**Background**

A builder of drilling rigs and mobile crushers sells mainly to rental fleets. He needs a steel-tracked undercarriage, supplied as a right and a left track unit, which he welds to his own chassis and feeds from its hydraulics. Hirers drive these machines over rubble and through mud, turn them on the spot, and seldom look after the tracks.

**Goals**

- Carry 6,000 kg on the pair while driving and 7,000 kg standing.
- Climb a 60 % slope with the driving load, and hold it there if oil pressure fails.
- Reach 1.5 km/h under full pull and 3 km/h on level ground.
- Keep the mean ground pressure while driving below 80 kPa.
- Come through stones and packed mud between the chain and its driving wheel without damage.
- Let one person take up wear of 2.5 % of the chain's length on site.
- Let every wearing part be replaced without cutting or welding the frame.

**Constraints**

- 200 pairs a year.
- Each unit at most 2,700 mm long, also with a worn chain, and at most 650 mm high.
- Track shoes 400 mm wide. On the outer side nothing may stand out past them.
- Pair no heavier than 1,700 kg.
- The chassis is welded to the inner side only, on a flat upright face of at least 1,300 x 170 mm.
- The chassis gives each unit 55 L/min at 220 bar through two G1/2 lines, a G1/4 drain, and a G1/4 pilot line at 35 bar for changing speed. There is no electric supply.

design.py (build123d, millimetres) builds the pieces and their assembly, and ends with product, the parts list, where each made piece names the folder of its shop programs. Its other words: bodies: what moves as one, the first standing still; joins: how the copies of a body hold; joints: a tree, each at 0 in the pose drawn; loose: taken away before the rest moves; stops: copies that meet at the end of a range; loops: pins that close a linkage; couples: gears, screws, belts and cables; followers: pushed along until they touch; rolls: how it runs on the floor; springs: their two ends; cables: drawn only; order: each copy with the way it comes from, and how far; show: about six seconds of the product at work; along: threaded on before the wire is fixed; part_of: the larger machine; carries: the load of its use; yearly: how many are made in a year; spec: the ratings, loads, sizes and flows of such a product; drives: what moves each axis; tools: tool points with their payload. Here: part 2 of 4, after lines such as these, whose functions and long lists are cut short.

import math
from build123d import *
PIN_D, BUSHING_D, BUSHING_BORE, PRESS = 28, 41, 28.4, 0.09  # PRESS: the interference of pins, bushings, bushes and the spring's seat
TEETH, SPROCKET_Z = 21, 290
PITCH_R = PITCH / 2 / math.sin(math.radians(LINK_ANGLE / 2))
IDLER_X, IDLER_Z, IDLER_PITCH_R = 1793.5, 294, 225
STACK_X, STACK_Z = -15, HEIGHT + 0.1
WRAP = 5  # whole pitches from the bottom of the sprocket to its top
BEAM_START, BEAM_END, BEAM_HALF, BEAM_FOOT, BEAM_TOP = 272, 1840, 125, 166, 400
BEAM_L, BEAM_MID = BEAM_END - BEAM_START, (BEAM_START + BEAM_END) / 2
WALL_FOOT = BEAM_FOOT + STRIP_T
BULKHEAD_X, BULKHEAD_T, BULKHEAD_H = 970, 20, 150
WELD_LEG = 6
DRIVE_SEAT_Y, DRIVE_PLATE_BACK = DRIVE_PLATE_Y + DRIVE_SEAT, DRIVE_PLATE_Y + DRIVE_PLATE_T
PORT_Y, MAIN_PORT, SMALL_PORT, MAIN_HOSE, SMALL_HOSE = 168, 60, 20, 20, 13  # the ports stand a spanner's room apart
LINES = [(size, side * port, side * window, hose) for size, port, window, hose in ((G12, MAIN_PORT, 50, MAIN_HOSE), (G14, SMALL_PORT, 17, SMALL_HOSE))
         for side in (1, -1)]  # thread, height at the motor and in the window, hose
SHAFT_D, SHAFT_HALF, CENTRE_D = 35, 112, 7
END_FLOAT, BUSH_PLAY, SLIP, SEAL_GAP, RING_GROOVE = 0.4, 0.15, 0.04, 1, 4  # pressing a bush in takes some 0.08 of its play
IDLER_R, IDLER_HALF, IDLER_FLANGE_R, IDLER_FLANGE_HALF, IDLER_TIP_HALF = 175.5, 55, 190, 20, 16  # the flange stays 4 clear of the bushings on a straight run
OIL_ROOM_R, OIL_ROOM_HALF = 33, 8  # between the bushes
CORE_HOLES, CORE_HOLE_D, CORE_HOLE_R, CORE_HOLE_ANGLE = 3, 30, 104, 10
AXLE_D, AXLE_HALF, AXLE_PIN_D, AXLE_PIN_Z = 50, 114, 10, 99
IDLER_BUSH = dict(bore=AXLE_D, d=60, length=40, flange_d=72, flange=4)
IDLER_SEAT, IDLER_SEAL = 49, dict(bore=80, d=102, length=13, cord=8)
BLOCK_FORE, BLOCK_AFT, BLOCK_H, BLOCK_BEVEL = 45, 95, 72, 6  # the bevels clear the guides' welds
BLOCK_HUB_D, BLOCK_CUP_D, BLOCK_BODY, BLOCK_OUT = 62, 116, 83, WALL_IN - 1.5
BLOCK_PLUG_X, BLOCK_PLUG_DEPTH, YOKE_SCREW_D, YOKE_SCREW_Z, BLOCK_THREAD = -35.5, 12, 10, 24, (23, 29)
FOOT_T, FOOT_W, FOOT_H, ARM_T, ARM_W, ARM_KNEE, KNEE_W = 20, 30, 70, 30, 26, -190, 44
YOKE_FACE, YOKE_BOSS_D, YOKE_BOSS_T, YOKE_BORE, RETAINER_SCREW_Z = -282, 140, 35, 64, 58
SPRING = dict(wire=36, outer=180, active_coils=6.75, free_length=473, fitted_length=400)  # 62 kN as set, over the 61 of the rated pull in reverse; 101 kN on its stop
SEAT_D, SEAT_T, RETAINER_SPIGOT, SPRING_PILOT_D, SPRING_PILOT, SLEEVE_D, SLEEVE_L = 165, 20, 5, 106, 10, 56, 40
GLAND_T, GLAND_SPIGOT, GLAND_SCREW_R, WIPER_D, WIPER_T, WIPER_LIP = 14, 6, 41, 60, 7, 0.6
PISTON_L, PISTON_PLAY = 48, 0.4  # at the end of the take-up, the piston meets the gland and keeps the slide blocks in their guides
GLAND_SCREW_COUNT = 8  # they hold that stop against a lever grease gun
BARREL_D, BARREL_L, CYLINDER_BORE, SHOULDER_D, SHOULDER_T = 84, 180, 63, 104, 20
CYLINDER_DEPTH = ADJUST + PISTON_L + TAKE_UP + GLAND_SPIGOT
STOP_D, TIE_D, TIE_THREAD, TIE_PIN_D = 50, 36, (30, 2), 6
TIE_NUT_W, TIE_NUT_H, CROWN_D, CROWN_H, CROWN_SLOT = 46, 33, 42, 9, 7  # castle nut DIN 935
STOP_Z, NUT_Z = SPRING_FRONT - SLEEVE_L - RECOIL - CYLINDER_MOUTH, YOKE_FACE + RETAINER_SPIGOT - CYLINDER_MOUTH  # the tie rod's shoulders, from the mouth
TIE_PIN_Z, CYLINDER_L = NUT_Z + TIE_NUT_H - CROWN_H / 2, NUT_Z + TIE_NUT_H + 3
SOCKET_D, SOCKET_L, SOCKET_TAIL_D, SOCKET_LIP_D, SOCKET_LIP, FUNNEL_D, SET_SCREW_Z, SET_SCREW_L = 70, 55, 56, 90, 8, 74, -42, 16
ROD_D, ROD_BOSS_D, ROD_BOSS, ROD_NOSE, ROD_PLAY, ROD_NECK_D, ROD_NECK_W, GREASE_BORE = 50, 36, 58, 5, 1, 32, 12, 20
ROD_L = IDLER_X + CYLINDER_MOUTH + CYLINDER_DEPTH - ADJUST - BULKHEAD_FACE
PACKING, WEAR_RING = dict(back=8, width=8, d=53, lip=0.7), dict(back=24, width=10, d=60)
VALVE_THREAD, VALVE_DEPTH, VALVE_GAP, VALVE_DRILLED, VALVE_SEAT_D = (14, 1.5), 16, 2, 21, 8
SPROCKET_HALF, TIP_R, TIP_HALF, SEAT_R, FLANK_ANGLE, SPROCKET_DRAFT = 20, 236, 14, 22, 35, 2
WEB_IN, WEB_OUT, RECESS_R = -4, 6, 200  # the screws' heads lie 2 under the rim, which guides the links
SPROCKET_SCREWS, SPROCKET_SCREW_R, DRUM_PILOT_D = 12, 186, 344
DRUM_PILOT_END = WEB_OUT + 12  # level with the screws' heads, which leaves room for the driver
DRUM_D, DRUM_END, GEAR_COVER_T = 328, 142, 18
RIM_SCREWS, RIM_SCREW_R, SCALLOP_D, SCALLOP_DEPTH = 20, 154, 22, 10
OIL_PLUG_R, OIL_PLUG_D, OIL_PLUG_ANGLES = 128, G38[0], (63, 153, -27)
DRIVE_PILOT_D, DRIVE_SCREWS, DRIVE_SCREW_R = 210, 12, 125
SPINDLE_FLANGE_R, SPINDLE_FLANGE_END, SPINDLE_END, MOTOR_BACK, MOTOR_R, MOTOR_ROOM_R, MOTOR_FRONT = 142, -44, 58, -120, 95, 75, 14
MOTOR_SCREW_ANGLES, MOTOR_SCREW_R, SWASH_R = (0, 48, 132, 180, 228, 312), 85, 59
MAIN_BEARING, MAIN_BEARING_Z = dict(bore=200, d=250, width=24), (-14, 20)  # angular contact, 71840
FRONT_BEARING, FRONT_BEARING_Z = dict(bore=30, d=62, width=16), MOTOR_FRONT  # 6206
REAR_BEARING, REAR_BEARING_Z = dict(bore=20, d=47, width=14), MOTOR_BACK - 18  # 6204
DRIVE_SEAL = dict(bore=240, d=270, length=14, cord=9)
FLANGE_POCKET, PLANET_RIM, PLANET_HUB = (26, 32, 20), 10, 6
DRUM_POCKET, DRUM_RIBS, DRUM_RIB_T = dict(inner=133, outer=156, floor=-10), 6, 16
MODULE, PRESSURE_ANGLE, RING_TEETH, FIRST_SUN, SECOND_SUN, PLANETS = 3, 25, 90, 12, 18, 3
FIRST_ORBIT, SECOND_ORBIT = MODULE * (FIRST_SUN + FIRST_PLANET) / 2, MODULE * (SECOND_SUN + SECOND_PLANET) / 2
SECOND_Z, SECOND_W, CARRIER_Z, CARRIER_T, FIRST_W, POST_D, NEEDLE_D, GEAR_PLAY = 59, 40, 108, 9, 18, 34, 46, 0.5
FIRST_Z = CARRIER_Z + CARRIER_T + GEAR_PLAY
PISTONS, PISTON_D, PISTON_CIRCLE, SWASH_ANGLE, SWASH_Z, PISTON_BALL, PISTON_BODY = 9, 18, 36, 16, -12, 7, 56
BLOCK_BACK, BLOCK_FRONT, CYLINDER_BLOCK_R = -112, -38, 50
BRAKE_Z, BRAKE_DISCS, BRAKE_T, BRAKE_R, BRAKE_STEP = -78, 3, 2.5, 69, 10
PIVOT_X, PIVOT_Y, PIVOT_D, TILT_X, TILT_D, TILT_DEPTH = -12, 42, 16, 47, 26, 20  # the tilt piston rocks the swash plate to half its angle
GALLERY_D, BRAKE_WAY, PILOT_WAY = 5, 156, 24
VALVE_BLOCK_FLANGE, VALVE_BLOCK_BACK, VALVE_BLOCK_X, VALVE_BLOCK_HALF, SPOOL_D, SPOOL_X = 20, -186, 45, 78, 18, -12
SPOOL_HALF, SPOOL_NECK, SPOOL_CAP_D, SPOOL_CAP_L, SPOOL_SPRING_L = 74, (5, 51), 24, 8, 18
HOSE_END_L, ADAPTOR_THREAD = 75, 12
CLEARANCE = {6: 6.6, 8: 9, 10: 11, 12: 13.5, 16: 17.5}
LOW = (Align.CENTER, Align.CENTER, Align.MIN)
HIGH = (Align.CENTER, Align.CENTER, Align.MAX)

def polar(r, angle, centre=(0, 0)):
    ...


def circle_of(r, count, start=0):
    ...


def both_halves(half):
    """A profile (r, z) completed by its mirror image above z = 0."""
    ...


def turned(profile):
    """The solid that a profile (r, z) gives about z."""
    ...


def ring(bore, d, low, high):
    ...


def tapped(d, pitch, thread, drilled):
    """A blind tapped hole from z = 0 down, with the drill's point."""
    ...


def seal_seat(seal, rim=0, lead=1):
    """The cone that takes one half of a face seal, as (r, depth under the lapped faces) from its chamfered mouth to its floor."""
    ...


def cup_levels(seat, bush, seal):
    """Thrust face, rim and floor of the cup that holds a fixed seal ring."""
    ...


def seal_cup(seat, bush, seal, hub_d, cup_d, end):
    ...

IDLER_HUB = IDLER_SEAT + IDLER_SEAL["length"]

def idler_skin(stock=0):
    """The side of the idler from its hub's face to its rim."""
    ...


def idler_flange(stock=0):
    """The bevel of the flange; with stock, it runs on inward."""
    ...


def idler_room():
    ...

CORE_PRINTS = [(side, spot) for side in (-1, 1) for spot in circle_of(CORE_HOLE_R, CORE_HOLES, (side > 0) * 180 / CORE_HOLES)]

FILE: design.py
def make_idler_wheel():
    bore = IDLER_BUSH["d"] / 2
    half = [(bore, IDLER_SEAT - 1), (bore + 1, IDLER_SEAT), *[(r, IDLER_HUB - depth) for r, depth in reversed(seal_seat(IDLER_SEAL))], *idler_skin(),
            (IDLER_R, IDLER_HALF), (IDLER_R, IDLER_FLANGE_HALF), *idler_flange()]
    half = both_halves(half)
    half.insert(len(half) // 2, (IDLER_FLANGE_R, 0))
    half += [(bore, -OIL_ROOM_HALF), (OIL_ROOM_R, 3 - OIL_ROOM_HALF), (OIL_ROOM_R, OIL_ROOM_HALF - 3), (bore, OIL_ROOM_HALF)]
    room = idler_room()
    with BuildPart() as wheel:
        add(turned(half))
        add(room, mode=Mode.SUBTRACT)
        with Locations(*[(x, y, side * IDLER_HUB / 2) for side, (x, y) in CORE_PRINTS]):
            Cylinder(CORE_HOLE_D / 2, IDLER_HUB, mode=Mode.SUBTRACT)
    return wheel.part


def block_outline():
    with BuildSketch() as outline:
        with Locations(((BLOCK_FORE - BLOCK_AFT) / 2, 0)):
            RectangleRounded(BLOCK_FORE + BLOCK_AFT, BLOCK_H, 3)
    return outline.sketch


def make_slide_block():
    thrust, _, floor = cup_levels(IDLER_SEAT, IDLER_BUSH, IDLER_SEAL)
    outline, hole = block_outline(), tapped(YOKE_SCREW_D, 1.5, *BLOCK_THREAD)
    with BuildPart() as block:
        add(seal_cup(IDLER_SEAT, IDLER_BUSH, IDLER_SEAL, BLOCK_HUB_D, BLOCK_CUP_D, BLOCK_BODY))
        extrude(Pos(0, 0, BLOCK_BODY) * outline, BLOCK_OUT - BLOCK_BODY)
        with BuildSketch(Plane.YZ):
            with Locations((BLOCK_H / 2, BLOCK_OUT), (-BLOCK_H / 2, BLOCK_OUT)):
                RegularPolygon(BLOCK_BEVEL, 4)
        extrude(amount=BLOCK_AFT, both=True, mode=Mode.SUBTRACT)
        with Locations(Plane((0, 0, thrust), z_dir=(0, 0, -1))):
            CounterSinkHole(AXLE_D / 2, AXLE_D / 2 + 1, counter_sink_angle=90)
        with Locations(Plane.XZ * Pos(0, AXLE_PIN_Z)):
            Hole(AXLE_PIN_D / 2)
        with Locations((BLOCK_PLUG_X, 0, BLOCK_OUT)):  # oil filler, M8 x 1
            Hole(7 / 2, BLOCK_OUT - floor)
            Hole(8 / 2, BLOCK_PLUG_DEPTH)
        with Locations(*[Pos(-BLOCK_AFT, y, AXLE_PIN_Z) * Rot(0, -90, 0) for y in (YOKE_SCREW_Z, -YOKE_SCREW_Z)]):
            add(hole, mode=Mode.SUBTRACT)
    return block.part


# ================================================================ yoke and tensioner
FOOT_FACE = -BLOCK_AFT
YOKE_SCREWS = [(y, z) for y in (AXLE_PIN_Z, -AXLE_PIN_Z) for z in (YOKE_SCREW_Z, -YOKE_SCREW_Z)]


def yoke_casting(stock=0):
    front, outer, inner = YOKE_FACE + YOKE_BOSS_T, AXLE_PIN_Z + ARM_W / 2, AXLE_PIN_Z - ARM_W / 2
    half = [(YOKE_FACE + 4, YOKE_BOSS_D / 2 - 10), (ARM_KNEE, outer), (FOOT_FACE - FOOT_T / 2, outer), (FOOT_FACE - FOOT_T / 2, inner), (ARM_KNEE, outer - KNEE_W), (front - 2, YOKE_BORE / 2 + 4)]
    with BuildPart() as yoke:
        with BuildSketch() as arms:
            Polygon(*half, *[(x, -y) for x, y in reversed(half)], align=None)
            fillet(arms.vertices().filter_by_position(Axis.X, ARM_KNEE - 1, ARM_KNEE + 1), 60)
        extrude(amount=ARM_T / 2, both=True)
        with BuildSketch(Plane.YZ.offset(YOKE_FACE - stock)):
            Circle(YOKE_BOSS_D / 2)
        extrude(amount=YOKE_BOSS_T + stock)
        with BuildSketch(Plane.YZ.offset(FOOT_FACE - FOOT_T)):
            with Locations((AXLE_PIN_Z, 0), (-AXLE_PIN_Z, 0)):
                RectangleRounded(FOOT_W, FOOT_H, 6)
        extrude(amount=FOOT_T + stock)
        with Locations(Plane.YZ):
            Hole(YOKE_BORE / 2 - stock)
    return yoke.part


def make_yoke():
    casting = yoke_casting()
    with BuildPart() as yoke:
        add(casting)
        with BuildSketch(Plane.YZ.offset(FOOT_FACE)):
            with Locations(*YOKE_SCREWS):
                Circle(CLEARANCE[YOKE_SCREW_D] / 2)
        extrude(amount=-FOOT_T, mode=Mode.SUBTRACT)
        with Locations(Plane.YZ * Pos(0, RETAINER_SCREW_Z), Plane.YZ * Pos(0, -RETAINER_SCREW_Z)):
            Hole(CLEARANCE[10] / 2)
        with Locations(Plane((YOKE_FACE, 0, 0), z_dir=(-1, 0, 0))):
            CounterSinkHole(YOKE_BORE / 2, YOKE_BORE / 2 + 1, counter_sink_angle=90)
    return yoke.part


def retainer_profile():
    """z = 0 where the spring bears."""
    bore, disc, spigot, pilot, sleeve = (TIE_D + 0.3) / 2, SEAT_D / 2, (YOKE_BORE - 0.2) / 2, SPRING_PILOT_D / 2, SLEEVE_D / 2
    top = SEAT_T + RETAINER_SPIGOT
    return [(bore, 1 - SLEEVE_L), (bore + 1, -SLEEVE_L), (sleeve - 1, -SLEEVE_L), (sleeve, 1 - SLEEVE_L), (sleeve, -SPRING_PILOT), (pilot - 2, -SPRING_PILOT), (pilot, 2 - SPRING_PILOT), (pilot, 0),
            (disc - 1, 0), (disc, 1), (disc, SEAT_T - 1), (disc - 1, SEAT_T), (spigot, SEAT_T), (spigot, top - 1), (spigot - 1, top), (bore, top)]


def make_spring_retainer():  # the warning stamped into its rim is not drawn
    with BuildPart() as retainer:
        add(turned(retainer_profile()))
        with Locations((0, RETAINER_SCREW_Z), (0, -RETAINER_SCREW_Z)):
            Hole(10 / 2)
    return retainer.part


def make_recoil_spring():
    return ring(SPRING["outer"] - 2 * SPRING["wire"], SPRING["outer"], 0, SPRING["fitted_length"])


def spring_seat_profile():
    bore, r, pilot, top = BARREL_D / 2, SEAT_D / 2, SPRING_PILOT_D / 2, SEAT_T + SPRING_PILOT
    return [(bore, 1.5), (bore + 1.5, 0), (r - 1, 0), (r, 1), (r, SEAT_T - 1), (r - 1, SEAT_T), (pilot, SEAT_T), (pilot, top - 2), (pilot - 2, top), (bore, top)]


def make_spring_seat():
    return turned(spring_seat_profile())


SEAT_FIT_D, TIE_RELIEF_D, TIE_RELIEF = BARREL_D + PRESS, TIE_THREAD[0] - 3, 5


def cylinder_profile():
    """z = 0 at the mouth; barrel and tie rod are one piece. The retainer stops on the rod's first shoulder, and the nut is tight on the second."""
    bore, barrel, fit, fit_end = CYLINDER_BORE / 2, BARREL_D / 2 - 0.5, SEAT_FIT_D / 2, SHOULDER_T + SEAT_T + SPRING_PILOT
    stop, tie, thread = STOP_D / 2, TIE_D / 2, TIE_THREAD[0] / 2
    return [(0, CYLINDER_DEPTH), (bore, CYLINDER_DEPTH), (bore, 3), (bore + 1, 0), (SHOULDER_D / 2 - 1, 0), (SHOULDER_D / 2, 1), (SHOULDER_D / 2, SHOULDER_T),
            (fit, SHOULDER_T), (fit, fit_end), (barrel, fit_end + 2), (barrel, BARREL_L - 3), (barrel - 3, BARREL_L), (stop, BARREL_L), (stop, STOP_Z), (tie, STOP_Z),
            (tie, NUT_Z - 0.5), (tie - 0.5, NUT_Z), (TIE_RELIEF_D / 2, NUT_Z), (TIE_RELIEF_D / 2, NUT_Z + TIE_RELIEF), (thread, NUT_Z + TIE_RELIEF), (thread, CYLINDER_L - 1.5), (thread - 1.5, CYLINDER_L),
            (CENTRE_D / 2, CYLINDER_L), (0, CYLINDER_L - CENTRE_D / 2)]


GLAND_SCREWS, GLAND_THREAD = circle_of(GLAND_SCREW_R, GLAND_SCREW_COUNT), (13, 16)  # tapped and drilled depth


def make_grease_cylinder():
    hole = tapped(8, 1.25, *GLAND_THREAD)
    with BuildPart() as cylinder:
        add(turned(cylinder_profile()))
        with Locations(*[Pos(x, y) * Rot(180, 0, 0) for x, y in GLAND_SCREWS]):
            add(hole, mode=Mode.SUBTRACT)
        with Locations(Plane.YZ * Pos(0, TIE_PIN_Z)):
            Hole(TIE_PIN_D / 2)
    return cylinder.part


def make_tie_rod_nut():
    with BuildPart() as castle:
        add(nut(TIE_THREAD[0], TIE_NUT_W, TIE_NUT_H - CROWN_H))
        add(ring(TIE_THREAD[0], CROWN_D, TIE_NUT_H - CROWN_H, TIE_NUT_H))
        with Locations((0, 0, TIE_NUT_H)):
            with PolarLocations(0, 3):
                Box(TIE_NUT_W, CROWN_SLOT, CROWN_H, align=HIGH, mode=Mode.SUBTRACT)
    return castle.part


def gland_profile():
    """z = 0 on the cylinder's mouth."""
    bore, spigot, r = (ROD_D + 0.1) / 2, (CYLINDER_BORE - 0.1) / 2, SHOULDER_D / 2
    return [(bore, WIPER_T - GLAND_T), (WIPER_D / 2, WIPER_T - GLAND_T), (WIPER_D / 2, -GLAND_T), (r - 1, -GLAND_T), (r, 1 - GLAND_T), (r, 0), (spigot, 0),
            (spigot, GLAND_SPIGOT - 1), (spigot - 1, GLAND_SPIGOT), (bore + 0.5, GLAND_SPIGOT), (bore, GLAND_SPIGOT - 0.5)]


def make_gland():
    with BuildPart() as gland:
        add(turned(gland_profile()))
        with Locations(*GLAND_SCREWS):
            Hole(CLEARANCE[8] / 2)
    return gland.part


def funnel(r):
    """The point (r, z) on the cone that leads the rod in and carries it; z = 0 on the bulkhead's face."""
    return r, SOCKET_LIP - (FUNNEL_D / 2 - r)


def socket_profile():
    bore, tail, body, lip, step = (ROD_BOSS_D + ROD_PLAY) / 2, SOCKET_TAIL_D / 2, SOCKET_D / 2, SOCKET_LIP_D / 2, -BULKHEAD_T - WELD_LEG - 2
    return [(bore, -SOCKET_L), (tail - 1, -SOCKET_L), (tail, 1 - SOCKET_L), (tail, step), (body - 1, step), (body, step + 1), (body, 0), (lip, 0), (lip, SOCKET_LIP - 1), (lip - 1, SOCKET_LIP),
            funnel(FUNNEL_D / 2), funnel(bore)]


def make_rod_socket():  # its set screw faces the window, and holds the rod while the valve is turned
    with BuildPart() as socket:
        add(turned(socket_profile()))
        with Locations(Plane.YZ * Pos(0, SET_SCREW_Z)):
            Cylinder(10 / 2, SOCKET_D, align=LOW, mode=Mode.SUBTRACT)
    return socket.part


POINT = math.tan(math.radians(20))  # of a drill, over its radius
VALVE_CORE, ROD_BORE_STEP = VALVE_THREAD[0] - VALVE_THREAD[1], 25
VALVE_SEAT = VALVE_DRILLED + POINT * (VALVE_CORE - VALVE_SEAT_D) / 2  # under the rod's end


def rod_profile():
    """z = 0 on the bulkhead's face; the grease passes through it."""
    boss, neck, r, head, seat = ROD_BOSS_D / 2, ROD_NECK_D / 2, ROD_D / 2, (CYLINDER_BORE - PISTON_PLAY) / 2, VALVE_SEAT_D / 2
    low, high, thread_end = SET_SCREW_Z - ROD_NECK_W / 2, SET_SCREW_Z + ROD_NECK_W / 2, VALVE_DEPTH + 1 - ROD_BOSS
    grooves = [p for g in (WEAR_RING, PACKING) for p in ((head, ROD_L - g["back"] - g["width"]), (g["d"] / 2, ROD_L - g["back"] - g["width"]), (g["d"] / 2, ROD_L - g["back"]), (head, ROD_L - g["back"]))]
    return [(VALVE_THREAD[0] / 2, -ROD_BOSS), (boss - ROD_NOSE, -ROD_BOSS), (boss, ROD_NOSE - ROD_BOSS), (boss, low), (neck, low), (neck, high), (boss, high), funnel(boss), funnel(r),
            (r, ROD_L - PISTON_L), (head, ROD_L - PISTON_L), *grooves, (head, ROD_L - 2), (head - 1, ROD_L), (GREASE_BORE / 2, ROD_L), (GREASE_BORE / 2, ROD_BORE_STEP),
            (seat, ROD_BORE_STEP - POINT * (GREASE_BORE / 2 - seat)), (seat, VALVE_SEAT - ROD_BOSS), (VALVE_CORE / 2, VALVE_DRILLED - ROD_BOSS), (VALVE_CORE / 2, thread_end), (VALVE_THREAD[0] / 2, thread_end)]


def make_piston_rod():
    return turned(rod_profile())


def make_grease_valve():
    """Its cone shuts the rod's bore; a turn back lifts it, and the grease leaves by the groove. The gun's coupler slides on from the side."""
    r, seat, z = VALVE_THREAD[0] / 2, VALVE_SEAT_D / 2, -VALVE_GAP - VALVE_SEAT
    with BuildPart() as valve:  # the nipple's bore and ball are not drawn
        add(turned([(0, z - 1.5), (seat - 1.5, z - 1.5), (seat + 1.5, z + 1.5), (seat + 1.5, -VALVE_DEPTH), (r, -VALVE_DEPTH), (r, 0), (0, 0)]))
        with Locations((r, 0, 0)):
            Box(3, 2, VALVE_DEPTH, align=HIGH, mode=Mode.SUBTRACT)
        with BuildSketch():
            RegularPolygon(22 / 2, 6, major_radius=False)
        extrude(amount=22)
        add(turned([(0, 22), (5.5, 22), (5.5, 27), (8, 27), (8, 29), (6, 30), (0, 30)]))
    return valve.part


# ================================================================ sprocket
def sprocket_outline():
    """Round seats for the bushings, with straight flanks."""
    seat = polar(SEAT_R, 90 + FLANK_ANGLE, (PITCH_R, 0))
    along = seat[0] * math.cos(math.radians(FLANK_ANGLE)) + seat[1] * math.sin(math.radians(FLANK_ANGLE))
    tip = polar(math.sqrt(along**2 + TIP_R**2 - math.hypot(*seat) ** 2) - along, FLANK_ANGLE, seat)
    with BuildSketch() as gap:
        with BuildLine():
            ThreePointArc(seat, (PITCH_R - SEAT_R, 0), (seat[0], -seat[1]))
            far = polar(10, FLANK_ANGLE, tip)
            Polyline((seat[0], -seat[1]), (far[0], -far[1]), far, seat)
        make_face()
    with BuildSketch() as outline:
        Circle(TIP_R)
        with PolarLocations(0, TEETH):
            add(gap.sketch, mode=Mode.SUBTRACT)
    return outline.sketch


def sprocket_teeth():
    outline = sprocket_outline()
    with BuildPart() as teeth:
        extrude(outline, SPROCKET_HALF, both=True, taper=SPROCKET_DRAFT)
    return teeth.part


ROOT_R = PITCH_R - SEAT_R


def sprocket_rim():
    """The teeth thin toward their tips."""
    return both_halves([(ROOT_R + 4, -SPROCKET_HALF), (TIP_R + 1, -TIP_HALF)])


def make_sprocket():
    bore, teeth = DRUM_PILOT_D / 2, sprocket_teeth()
    section = [(bore, WEB_IN + 1), (bore + 1, WEB_IN), (RECESS_R, WEB_IN), (RECESS_R, -SPROCKET_HALF), *sprocket_rim(), (RECESS_R, SPROCKET_HALF), (RECESS_R, WEB_OUT), (bore, WEB_OUT)]
    with BuildPart() as sprocket:
        add(teeth)
        add(turned(section), mode=Mode.INTERSECT)
        with PolarLocations(SPROCKET_SCREW_R, SPROCKET_SCREWS):
            Hole(CLEARANCE[12] / 2)
    return sprocket.part


# ================================================================ travel drive, bought complete
def gear_outline(teeth, gap_first=True, inner=False):
    """Involute teeth; for an inner gear, the room that it encloses."""
    r, alpha = MODULE * teeth / 2, math.radians(PRESSURE_ANGLE)
    base, thin = r * math.cos(alpha), -0.2 if inner else 0.2
    root, tip = (r - 0.9 * MODULE, r + 1.2 * MODULE) if inner else (r - 1.25 * MODULE, r + 0.95 * MODULE)
    involute = lambda angle: math.tan(angle) - angle
    half = lambda at: math.degrees((math.pi * MODULE / 2 - thin) / (2 * r) + involute(alpha) - involute(math.acos(min(base / at, 1))))
    edges = []
    for k in range(teeth):
        middle = (k + gap_first / 2) * 360 / teeth
        rise, fall = ([polar(at, middle + side * half(at)) for at in (root, r, tip)] for side in (-1, 1))
        edges += [Edge.make_three_point_arc(*rise), Edge.make_line(rise[2], fall[2]), Edge.make_three_point_arc(*fall[::-1]), Edge.make_line(fall[0], polar(root, middle + 360 / teeth - half(root)))]
    return Face(Wire(edges))


SEAL_Z = SPINDLE_FLANGE_END + DRIVE_SEAL["length"]
RING_NUT_Z = MAIN_BEARING_Z[1] + MAIN_BEARING["width"]
POST_END = SECOND_Z + SECOND_W + GEAR_PLAY
PIN_TOP = FIRST_Z + FIRST_W + GEAR_PLAY
SHAFT_SEAL_Z = FRONT_BEARING_Z + FRONT_BEARING["width"] + 4
DRIVE_THREAD, FLANGE_T, TIE_RING_T, RIM_THREAD = 24, 16, 6, 20


MOTOR_SCREWS = [polar(MOTOR_SCREW_R, a) for a in MOTOR_SCREW_ANGLES]
PIVOTS = [(PIVOT_X, side * PIVOT_Y, MOTOR_FRONT) for side in (1, -1)]
BRAKE_JOINT, PILOT_JOINT = polar(MOTOR_SCREW_R, BRAKE_WAY), polar(MOTOR_SCREW_R, PILOT_WAY)  # where two galleries pass from the valve block to the spindle


def gallery(d, *points):
    """A cored oil way through these points."""
    with BuildPart() as way:
        for a, b in zip(points, points[1:]):
            with Locations(Plane(a, z_dir=Vector(b) - Vector(a))):
                Cylinder(d / 2, math.dist(a, b), align=LOW)
        for corner in points[1:-1]:
            with Locations(corner):
                Sphere(d / 2 + 0.5)
    return way.part


def make_drive_spindle():
    seat, neck, bearing = MAIN_BEARING["bore"] / 2, DRIVE_SEAL["bore"] / 2 - 2, FRONT_BEARING["d"] / 2
    pilot, brake, release, lid = (DRIVE_PILOT_D - 0.1) / 2, BRAKE_Z + (2 * BRAKE_DISCS + 1) * BRAKE_T, BRAKE_Z - 0.75 * BRAKE_STEP, SPINDLE_END - 8
    cone, wall = [(r, SEAL_Z - depth) for r, depth in seal_seat(DRIVE_SEAL, SEAL_GAP)], polar(seat - 7, PILOT_WAY)
    ways = [gallery(GALLERY_D - 1, (*BRAKE_JOINT, MOTOR_BACK), (*BRAKE_JOINT, release), (*polar(BRAKE_R, BRAKE_WAY), release)),
            gallery(GALLERY_D, (*PILOT_JOINT, MOTOR_BACK), (*PILOT_JOINT, BRAKE_Z), (*wall, brake), (*wall, lid), (TILT_X, 0, lid), (TILT_X, 0, MOTOR_FRONT))]
    with BuildPart() as spindle:
        add(turned([(MOTOR_ROOM_R, MOTOR_BACK), (MOTOR_R, MOTOR_BACK), (MOTOR_R, -DRIVE_PLATE_BACK), (pilot - 1, -DRIVE_PLATE_BACK), (pilot, 1 - DRIVE_PLATE_BACK), (pilot, -DRIVE_SEAT_Y), (SPINDLE_FLANGE_R, -DRIVE_SEAT_Y),
                    (SPINDLE_FLANGE_R, SEAL_Z - SEAL_GAP), *cone, (neck, SPINDLE_FLANGE_END), (neck, SEAL_Z - 1), (seat + 7, SEAL_Z - 1), (seat + 7, MAIN_BEARING_Z[0]), (seat, MAIN_BEARING_Z[0]), (seat, SPINDLE_END),
                    (24, SPINDLE_END), (24, FRONT_BEARING_Z + FRONT_BEARING["width"]), (bearing, FRONT_BEARING_Z + FRONT_BEARING["width"]), (bearing, MOTOR_FRONT),
                    (SWASH_R + 5, MOTOR_FRONT), (SWASH_R + 5, SPINDLE_END - 16), (seat - 14, SPINDLE_END - 16), (seat - 14, brake + 12),
                    (SWASH_R, brake + 12), (SWASH_R, brake), (BRAKE_R, brake), (BRAKE_R, BRAKE_Z - BRAKE_STEP / 2), (MOTOR_ROOM_R, BRAKE_Z - BRAKE_STEP / 2)]))
        with BuildSketch(Plane.XY.offset(SPINDLE_END)):
            with PolarLocations(SECOND_ORBIT, PLANETS):
                Circle(POST_D / 2)
        extrude(amount=POST_END + TIE_RING_T - SPINDLE_END)
        with BuildSketch(Plane.XY.offset(MOTOR_BACK)):
            with Locations(*MOTOR_SCREWS):
                Circle(10 / 2)
        extrude(amount=DRIVE_THREAD, mode=Mode.SUBTRACT)
        with BuildSketch(Plane.XY.offset(-DRIVE_SEAT_Y)):
            with PolarLocations(DRIVE_SCREW_R, DRIVE_SCREWS):
                Circle(16 / 2)
        extrude(amount=DRIVE_THREAD, mode=Mode.SUBTRACT)
        with BuildSketch(Plane.XY.offset(-DRIVE_SEAT_Y)):  # cored pockets between the screws
            with PolarLocations(DRIVE_SCREW_R - 1, DRIVE_SCREWS, 180 / DRIVE_SCREWS):
                RectangleRounded(*FLANGE_POCKET[:2], 8)
        extrude(amount=FLANGE_POCKET[2], mode=Mode.SUBTRACT)
        with Locations((TILT_X, 0, MOTOR_FRONT)):
            Cylinder(TILT_D / 2, TILT_DEPTH, align=LOW, mode=Mode.SUBTRACT)
        with Locations(*PIVOTS):
            Sphere(PIVOT_D / 2, mode=Mode.SUBTRACT)
        add(ways, mode=Mode.SUBTRACT)
    return spindle.part


def make_valve_block():
    """A and B reach the motor and the brake only by way of the spool; the pilot goes to the tilt piston, and the case to the drain."""
    level, kidney, riser, case = MOTOR_BACK - VALVE_BLOCK_FLANGE / 2, math.sqrt(PISTON_CIRCLE**2 - SPOOL_X**2), VALVE_BLOCK_X - 19, CYLINDER_BLOCK_R + 2
    small = lambda y: [(VALVE_BLOCK_X, y, -PORT_Y), (riser, y, -PORT_Y), (riser, y, level)]
    ways = [gallery(2 * GALLERY_D, (VALVE_BLOCK_X, side * MAIN_PORT, -PORT_Y), (SPOOL_X, side * MAIN_PORT, -PORT_Y)) for side in (1, -1)]
    ways += [gallery(2 * GALLERY_D - 1, (SPOOL_X, side * kidney, -PORT_Y), (SPOOL_X, side * kidney, MOTOR_BACK)) for side in (1, -1)]
    ways += [gallery(GALLERY_D, (SPOOL_X, 0, -PORT_Y), (-PISTON_CIRCLE, 0, -PORT_Y), (-PISTON_CIRCLE, 0, level), (*BRAKE_JOINT, level), (*BRAKE_JOINT, MOTOR_BACK)),
             gallery(GALLERY_D, *small(SMALL_PORT), (*PILOT_JOINT, level), (*PILOT_JOINT, MOTOR_BACK)),
             gallery(GALLERY_D + 1, *small(-SMALL_PORT), (case, -SMALL_PORT, level), (case, -SMALL_PORT, MOTOR_BACK))]
    with BuildPart() as block:
        with Locations((0, 0, MOTOR_BACK)):
            Cylinder(MOTOR_R, VALVE_BLOCK_FLANGE, align=HIGH)
        with BuildSketch(Plane.XY.offset(VALVE_BLOCK_BACK)):
            RectangleRounded(2 * VALVE_BLOCK_X, 2 * VALVE_BLOCK_HALF, 5)
        extrude(amount=MOTOR_BACK - VALVE_BLOCK_BACK)
        with Locations((0, 0, MOTOR_BACK)):
            Hole(REAR_BEARING["d"] / 2, MOTOR_BACK - REAR_BEARING_Z)
            Hole(REAR_BEARING["d"] / 2 - 6, MOTOR_BACK - REAR_BEARING_Z + 2)
            with Locations(*MOTOR_SCREWS):
                Hole(CLEARANCE[10] / 2)
        with Locations(*[Pos(SPOOL_X, side * VALVE_BLOCK_HALF, -PORT_Y) * Rot(-90 * side, 0, 0) for side in (1, -1)]):
            CounterBoreHole(SPOOL_D / 2, SPOOL_CAP_D / 2, SPOOL_CAP_L, VALVE_BLOCK_HALF)
        for thread, y, _, _ in LINES:
            with Locations(Pos(VALVE_BLOCK_X, y, -PORT_Y) * Rot(0, 90, 0)):
                Cylinder(thread[0] / 2, ADAPTOR_THREAD + 3, align=HIGH, mode=Mode.SUBTRACT)
        add(ways, mode=Mode.SUBTRACT)
    return block.part


def make_counterbalance_spool():
    """Centred, it shuts in the motor's oil. Pressure at one port shifts it by 6, which opens the other port and the brake's gallery."""
    r, neck = (SPOOL_D - 0.04) / 2, SPOOL_D / 2 - 3
    # The check valves in it that feed the motor, and the orifices to its ends and from the brake to the case, are not drawn
    return turned(both_halves([(0, -SPOOL_HALF), (r, -SPOOL_HALF), (r, -SPOOL_NECK[1]), (neck, -SPOOL_NECK[1]), (neck, -SPOOL_NECK[0]), (r, -SPOOL_NECK[0])]))


def make_spool_cap():
    bore, r, floor = SPOOL_D / 2, SPOOL_CAP_D / 2, SPOOL_HALF + SPOOL_SPRING_L - VALVE_BLOCK_HALF
    return turned([(bore, -SPOOL_CAP_L), (r, -SPOOL_CAP_L), (r, 0), (r + 3, 0), (r + 3, floor + 4), (r + 1, floor + 6), (0, floor + 6), (0, floor), (bore, floor)])


def make_valve_plate():
    with BuildPart() as part:
        add(ring(40, 2 * CYLINDER_BLOCK_R, MOTOR_BACK, BLOCK_BACK - 0.1))
        add(ring(40, REAR_BEARING["d"], REAR_BEARING_Z + REAR_BEARING["width"], MOTOR_BACK))
        with BuildSketch(Plane.XY.offset(MOTOR_BACK)):
            for start in (25, 205):
                SlotArc(Edge.make_circle(PISTON_CIRCLE, start_angle=start, end_angle=start + 130), 9)
        extrude(amount=BLOCK_BACK - MOTOR_BACK, mode=Mode.SUBTRACT)
    return part.part


def make_swash_plate():
    with BuildPart() as part:
        add(ring(40, 2 * SWASH_R, BLOCK_FRONT, MOTOR_FRONT))
        split(bisect_by=Plane((0, 0, SWASH_Z)).rotated((0, -SWASH_ANGLE, 0)))
        split(bisect_by=Plane((PIVOT_X, 0, MOTOR_FRONT)).rotated((0, -SWASH_ANGLE / 2, 0)), keep=Keep.BOTTOM)  # it lies on this face in the second speed
        with Locations(*PIVOTS):
            Sphere(PIVOT_D / 2, mode=Mode.SUBTRACT)
    return part.part


def make_pivot_ball():
    with BuildPart() as ball:
        Sphere(PIVOT_D / 2)
    return ball.part


def make_tilt_piston():
    with BuildPart() as piston:
        Cylinder((TILT_D - 0.04) / 2, TILT_DEPTH, align=LOW)
        with Locations((0, 0, TILT_DEPTH)):
            Hole(TILT_D / 2 - 3, TILT_DEPTH - 5)
    return piston.part


def make_cylinder_block():
    with BuildPart() as block:
        add(ring(FRONT_BEARING["bore"], 2 * CYLINDER_BLOCK_R, BLOCK_BACK, BLOCK_FRONT))
        with Locations((0, 0, BLOCK_FRONT)):
            with PolarLocations(PISTON_CIRCLE, PISTONS):
                Hole((PISTON_D + 0.06) / 2, BLOCK_FRONT - BLOCK_BACK - 8)
                Hole(9 / 2)
    return block.part


def make_motor_piston():  # its slipper and the plate that holds the slippers down are not drawn
    """The origin is the middle of its ball."""
    with BuildPart() as piston:
        Sphere(PISTON_BALL)
        add(turned([(0, 0), (4.5, 0), (4.5, -9), (PISTON_D / 2, -12), (PISTON_D / 2, -12 - PISTON_BODY), (5, -12 - PISTON_BODY), (5, -20), (0, -20)]))
    return piston.part


def piston_stroke(angle):
    return PISTON_CIRCLE * math.cos(math.radians(angle)) * math.tan(math.radians(SWASH_ANGLE))


def make_motor_shaft():
    r, rear, shoulder = FRONT_BEARING["bore"] / 2, REAR_BEARING["bore"] / 2, REAR_BEARING_Z + REAR_BEARING["width"]
    sun = gear_outline(FIRST_SUN)
    with BuildPart() as shaft:
        add(turned([(0, REAR_BEARING_Z), (rear, REAR_BEARING_Z), (rear, shoulder), (r, shoulder), (r, MOTOR_FRONT - 4), (r + 3, MOTOR_FRONT - 4), (r + 3, MOTOR_FRONT), (r, MOTOR_FRONT),
                    (r, SPINDLE_END - 4), (11, SPINDLE_END), (11, FIRST_Z), (0, FIRST_Z)]))
        extrude(Pos(0, 0, FIRST_Z) * sun, FIRST_W, dir=(0, 0, 1))
    return shaft.part


def make_brake_disc():
    return ring(2 * CYLINDER_BLOCK_R, 2 * BRAKE_R - 6, 0.05, BRAKE_T - 0.05)


def make_brake_plate():
    return ring(2 * CYLINDER_BLOCK_R + 6, 2 * BRAKE_R, 0, BRAKE_T)


def make_brake_piston():
    """Oil on its step lifts it against the spring."""
    r = CYLINDER_BLOCK_R + 3
    return turned([(r, BLOCK_BACK), (MOTOR_ROOM_R, BLOCK_BACK), (MOTOR_ROOM_R, BRAKE_Z - BRAKE_STEP), (BRAKE_R, BRAKE_Z - BRAKE_STEP), (BRAKE_R, BRAKE_Z), (r, BRAKE_Z)])


def make_brake_spring():
    inner, outer = CYLINDER_BLOCK_R + 4, MOTOR_ROOM_R
    return turned([(inner, BLOCK_BACK), (outer, MOTOR_BACK + 4), (outer, MOTOR_BACK), (inner, BLOCK_BACK - 4)])


def bearing_ring(bore, d, width, outer):
    """The outer ring, or the inner ring with its row of balls."""
    middle, ball = (bore + d) / 4, (d - bore) * 0.14
    with BuildPart() as part:
        with BuildSketch(Plane.XZ):
            with Locations((d / 2 - (d - bore) / 14 if outer else bore / 2 + (d - bore) / 14, width / 2)):
                Rectangle((d - bore) / 7, width)
            with Locations((middle, width / 2)):
                Circle(ball + 0.05 * outer, mode=Mode.SUBTRACT if outer else Mode.ADD)
        revolve(axis=Axis.Z)
    return part.part


def make_drum():
    r, seat, pilot = DRUM_D / 2, MAIN_BEARING["d"] / 2, (DRUM_PILOT_D - 0.1) / 2
    between, run_out = MAIN_BEARING_Z[0] + MAIN_BEARING["width"], (RING_NUT_Z + 2, SPINDLE_END - 2)
    cone = [(radius, SEAL_Z + depth) for radius, depth in reversed(seal_seat(DRIVE_SEAL))]
    teeth = gear_outline(RING_TEETH, inner=True)
    with BuildPart() as drum:
        add(turned([(SPINDLE_FLANGE_R + 2, SPINDLE_FLANGE_END + 2), (r - 12, SPINDLE_FLANGE_END + 2), (r - 8, WEB_IN - FLANGE_T), (RECESS_R - 2, WEB_IN - FLANGE_T), (RECESS_R - 2, WEB_IN), (pilot, WEB_IN),
                    (pilot, DRUM_PILOT_END), (r, DRUM_PILOT_END + 8), (r, DRUM_END), (seat, DRUM_END), (seat, MAIN_BEARING_Z[1]), (seat - 6, MAIN_BEARING_Z[1]), (seat - 6, between), (seat, between),
                    (seat, SEAL_Z + DRIVE_SEAL["length"]), *cone, (SPINDLE_FLANGE_R + 2, SEAL_Z)]))
        extrude(Pos(0, 0, run_out[1]) * teeth, DRUM_END, dir=(0, 0, 1), mode=Mode.SUBTRACT)
        add(ring(2 * seat - 2, 2 * DRUM_POCKET["outer"], *run_out), mode=Mode.SUBTRACT)
        with BuildSketch(Plane.XY.offset(DRUM_POCKET["floor"])):  # cored pockets round the bearings
            Circle(DRUM_POCKET["outer"])
            Circle(DRUM_POCKET["inner"], mode=Mode.SUBTRACT)
            with PolarLocations(DRUM_POCKET["inner"], DRUM_RIBS):
                Rectangle(r, DRUM_RIB_T, mode=Mode.SUBTRACT)
        extrude(amount=run_out[0] - DRUM_POCKET["floor"], dir=(0, 0, 1), mode=Mode.SUBTRACT)
        with PolarLocations(SPROCKET_SCREW_R, SPROCKET_SCREWS):
            Hole(12 / 2)
        with Locations((0, 0, DRUM_END)):
            with PolarLocations(RIM_SCREW_R, RIM_SCREWS):
                Hole(10 / 2, RIM_THREAD)
    return drum.part


COVER_RING = (284, 3)

def make_gear_cover():
    r, top, groove = DRUM_D / 2, DRUM_END + GEAR_COVER_T, (COVER_RING[0] + COVER_RING[1]) / 2
    with BuildPart() as cover:
        add(turned([(0, DRUM_END + 10), (OIL_PLUG_R - 20, DRUM_END + 10), (OIL_PLUG_R - 14, DRUM_END + 4), (groove - 4, DRUM_END + 4), (groove - 4, DRUM_END), (groove - 2, DRUM_END), (groove - 2, DRUM_END + 2.4), (groove + 2, DRUM_END + 2.4), (groove + 2, DRUM_END),
                    (r, DRUM_END), (r, top - 4), (r - 4, top), (0, top)]))
        with Locations((0, 0, top)):
            with PolarLocations(RIM_SCREW_R, RIM_SCREWS):
                CounterBoreHole(CLEARANCE[10] / 2, SCALLOP_D / 2, SCALLOP_DEPTH)
            with Locations(*[polar(OIL_PLUG_R, a) for a in OIL_PLUG_ANGLES]):
                CounterSinkHole(OIL_PLUG_D / 2, OIL_PLUG_D / 2 + 1, counter_sink_angle=90)
    return cover.part


def planet(teeth, width):
    outline = gear_outline(teeth)
    with BuildPart() as gear:
        extrude(outline, width, dir=(0, 0, 1))
        Hole((NEEDLE_D + 0.06) / 2)
        for face in (0, 0.75 * width):  # the web between hub and rim is half as wide as they are
            add(ring(NEEDLE_D + 2 * PLANET_HUB, MODULE * teeth - 2 * PLANET_RIM, face, face + width / 4), mode=Mode.SUBTRACT)
    return gear.part


def make_carrier():
    """The floating carrier of the first stage, with the sun of the second."""
    sun = gear_outline(SECOND_SUN, gap_first=False)
    with BuildPart() as carrier:
        extrude(Pos(0, 0, SECOND_Z) * sun, CARRIER_Z - SECOND_Z, dir=(0, 0, 1))
        with Locations((0, 0, CARRIER_Z)):
            Cylinder(FIRST_ORBIT + NEEDLE_D / 2 + 4, CARRIER_T, align=LOW)
            with PolarLocations(FIRST_ORBIT, PLANETS):
                Cylinder(POST_D / 2, PIN_TOP + TIE_RING_T - CARRIER_Z, align=LOW)
        Hole(22.4 / 2)
    return carrier.part


def tie_ring(orbit):
    """Ties the ends of three planet pins."""
    with BuildPart() as part:
        add(ring(2 * orbit - NEEDLE_D - 4, 2 * orbit + NEEDLE_D + 4, 0, TIE_RING_T))
        with PolarLocations(orbit, PLANETS):
            Hole(POST_D / 2)
    return part.part


# ================================================================ standard parts
SOCKET_HEADS = {8: (13, 6), 10: (16, 8), 12: (18, 10), 16: (24, 14)}  # ISO 4762: head, key
HEX_HEADS = {8: (13, 5.3), 12: (18, 7.5)}  # ISO 4017: across flats, height


def with_socket(profile, top, key, depth):
    with BuildPart() as part:
        add(turned(profile))
        with BuildSketch(Plane.XY.offset(top)):
            RegularPolygon(key / 2, 6, major_radius=False)
        extrude(amount=-depth, mode=Mode.SUBTRACT)
    return part.part


def socket_screw(d, length):
    head, key = SOCKET_HEADS[d]
    return with_socket([(0, -length), (d / 2 - 0.6, -length), (d / 2, 0.6 - length), (d / 2, 0), (head / 2, 0), (head / 2, 0.9 * d), (head / 2 - 0.1 * d, d), (0, d)], d, key, 0.55 * d)


SUNK_HEADS = {6: (6.7, 4, 2.5), 10: (11.15, 6, 3.6)}  # ISO 10642: head's radius, key and its depth


def countersunk_screw(d, length):
    head, key, depth = SUNK_HEADS[d]
    return with_socket([(0, -length), (d / 2, -length), (d / 2, d / 2 - head), (head, 0), (0, 0)], 0, key, depth)


def plug(d, length, key):
    return with_socket([(0, -length), (d / 2, -length), (d / 2, 0), (0, 0)], 0, key, length / 2)


def hex_bolt(d, length):
    flats, height = HEX_HEADS[d]
    with BuildPart() as bolt:
        with BuildSketch():
            RegularPolygon(flats / 2, 6, major_radius=False)
        extrude(amount=height)
        Cylinder(d / 2, length, align=HIGH)
    return bolt.part


TRACK_NUT_W, TRACK_NUT_H = 18, 11


def nut(d, flats, height, corners=6):
    with BuildPart() as part:
        with BuildSketch():
            RegularPolygon(flats / 2, corners, major_radius=False, rotation=180 / corners)
            Circle(d / 2, mode=Mode.SUBTRACT)
        extrude(amount=height)
    return part.part


def o_ring(bore, cord):
    with BuildPart() as part:
        Torus((bore + cord) / 2, cord / 2)
    return part.part


def spring_pin(d, length):
    return ring(0.6 * d, d, -length / 2, length / 2)


def split_ring(bore, d, low, high):
    with BuildPart() as part:
        add(ring(bore, d, low, high))
        Box(d, 3, d, align=(Align.MIN, Align.CENTER, Align.CENTER), mode=Mode.SUBTRACT)
    return part.part


def hose_end(thread, flats, hose):
    """Adaptor, swivel nut and crimped ferrule."""
    r, bore, ferrule = thread[0] / 2, thread[0] / 4, hose / 2 + 3
    with BuildPart() as part:
        add(turned([(bore, -ADAPTOR_THREAD), (r, -ADAPTOR_THREAD), (r, HOSE_END_L / 2), (ferrule, HOSE_END_L / 2), (ferrule, HOSE_END_L), (bore, HOSE_END_L)]))
        add(nut(2 * r, flats, 9))
        with Locations((0, 0, 14)):
            add(nut(2 * r, flats, 17))
    return part.part


# ================================================================ places
# Name, the sign of y on its inner side, pitches from its first link to the bottom of the sprocket, place.
UNITS = [("right", 1, 0, Pos(0, 0, 0)), ("left", -1, WRAP, Pos(STACK_X, 0, STACK_Z))]
SIDES = (1, -1)


def facing(side):
    """Turns z to that side of the track."""
    return Rot(-90 * side, 0, 0)


def upright(x, y, z, thickness):
    """Stands a plate along the track, with its middle at y."""
    return Pos(x, y + thickness / 2, z) * facing(-1)


def across(x, z, thickness, hand):
    """Stands a plate across the track from x on, its own x toward the inner side."""
    return Plane((x + thickness * (hand < 0), 0, z), (0, hand, 0), (hand, 0, 0)).location


def on_wall(side):
    return Plane((BEAM_MID, side * BEAM_HALF, WALL_FOOT), (side, 0, 0), (0, -side, 0)).location


def on_tensioner(x):
    """Turns z forward, x from the idler's axis."""
    return Pos(IDLER_X + x, 0, IDLER_Z) * Plane.YZ.location
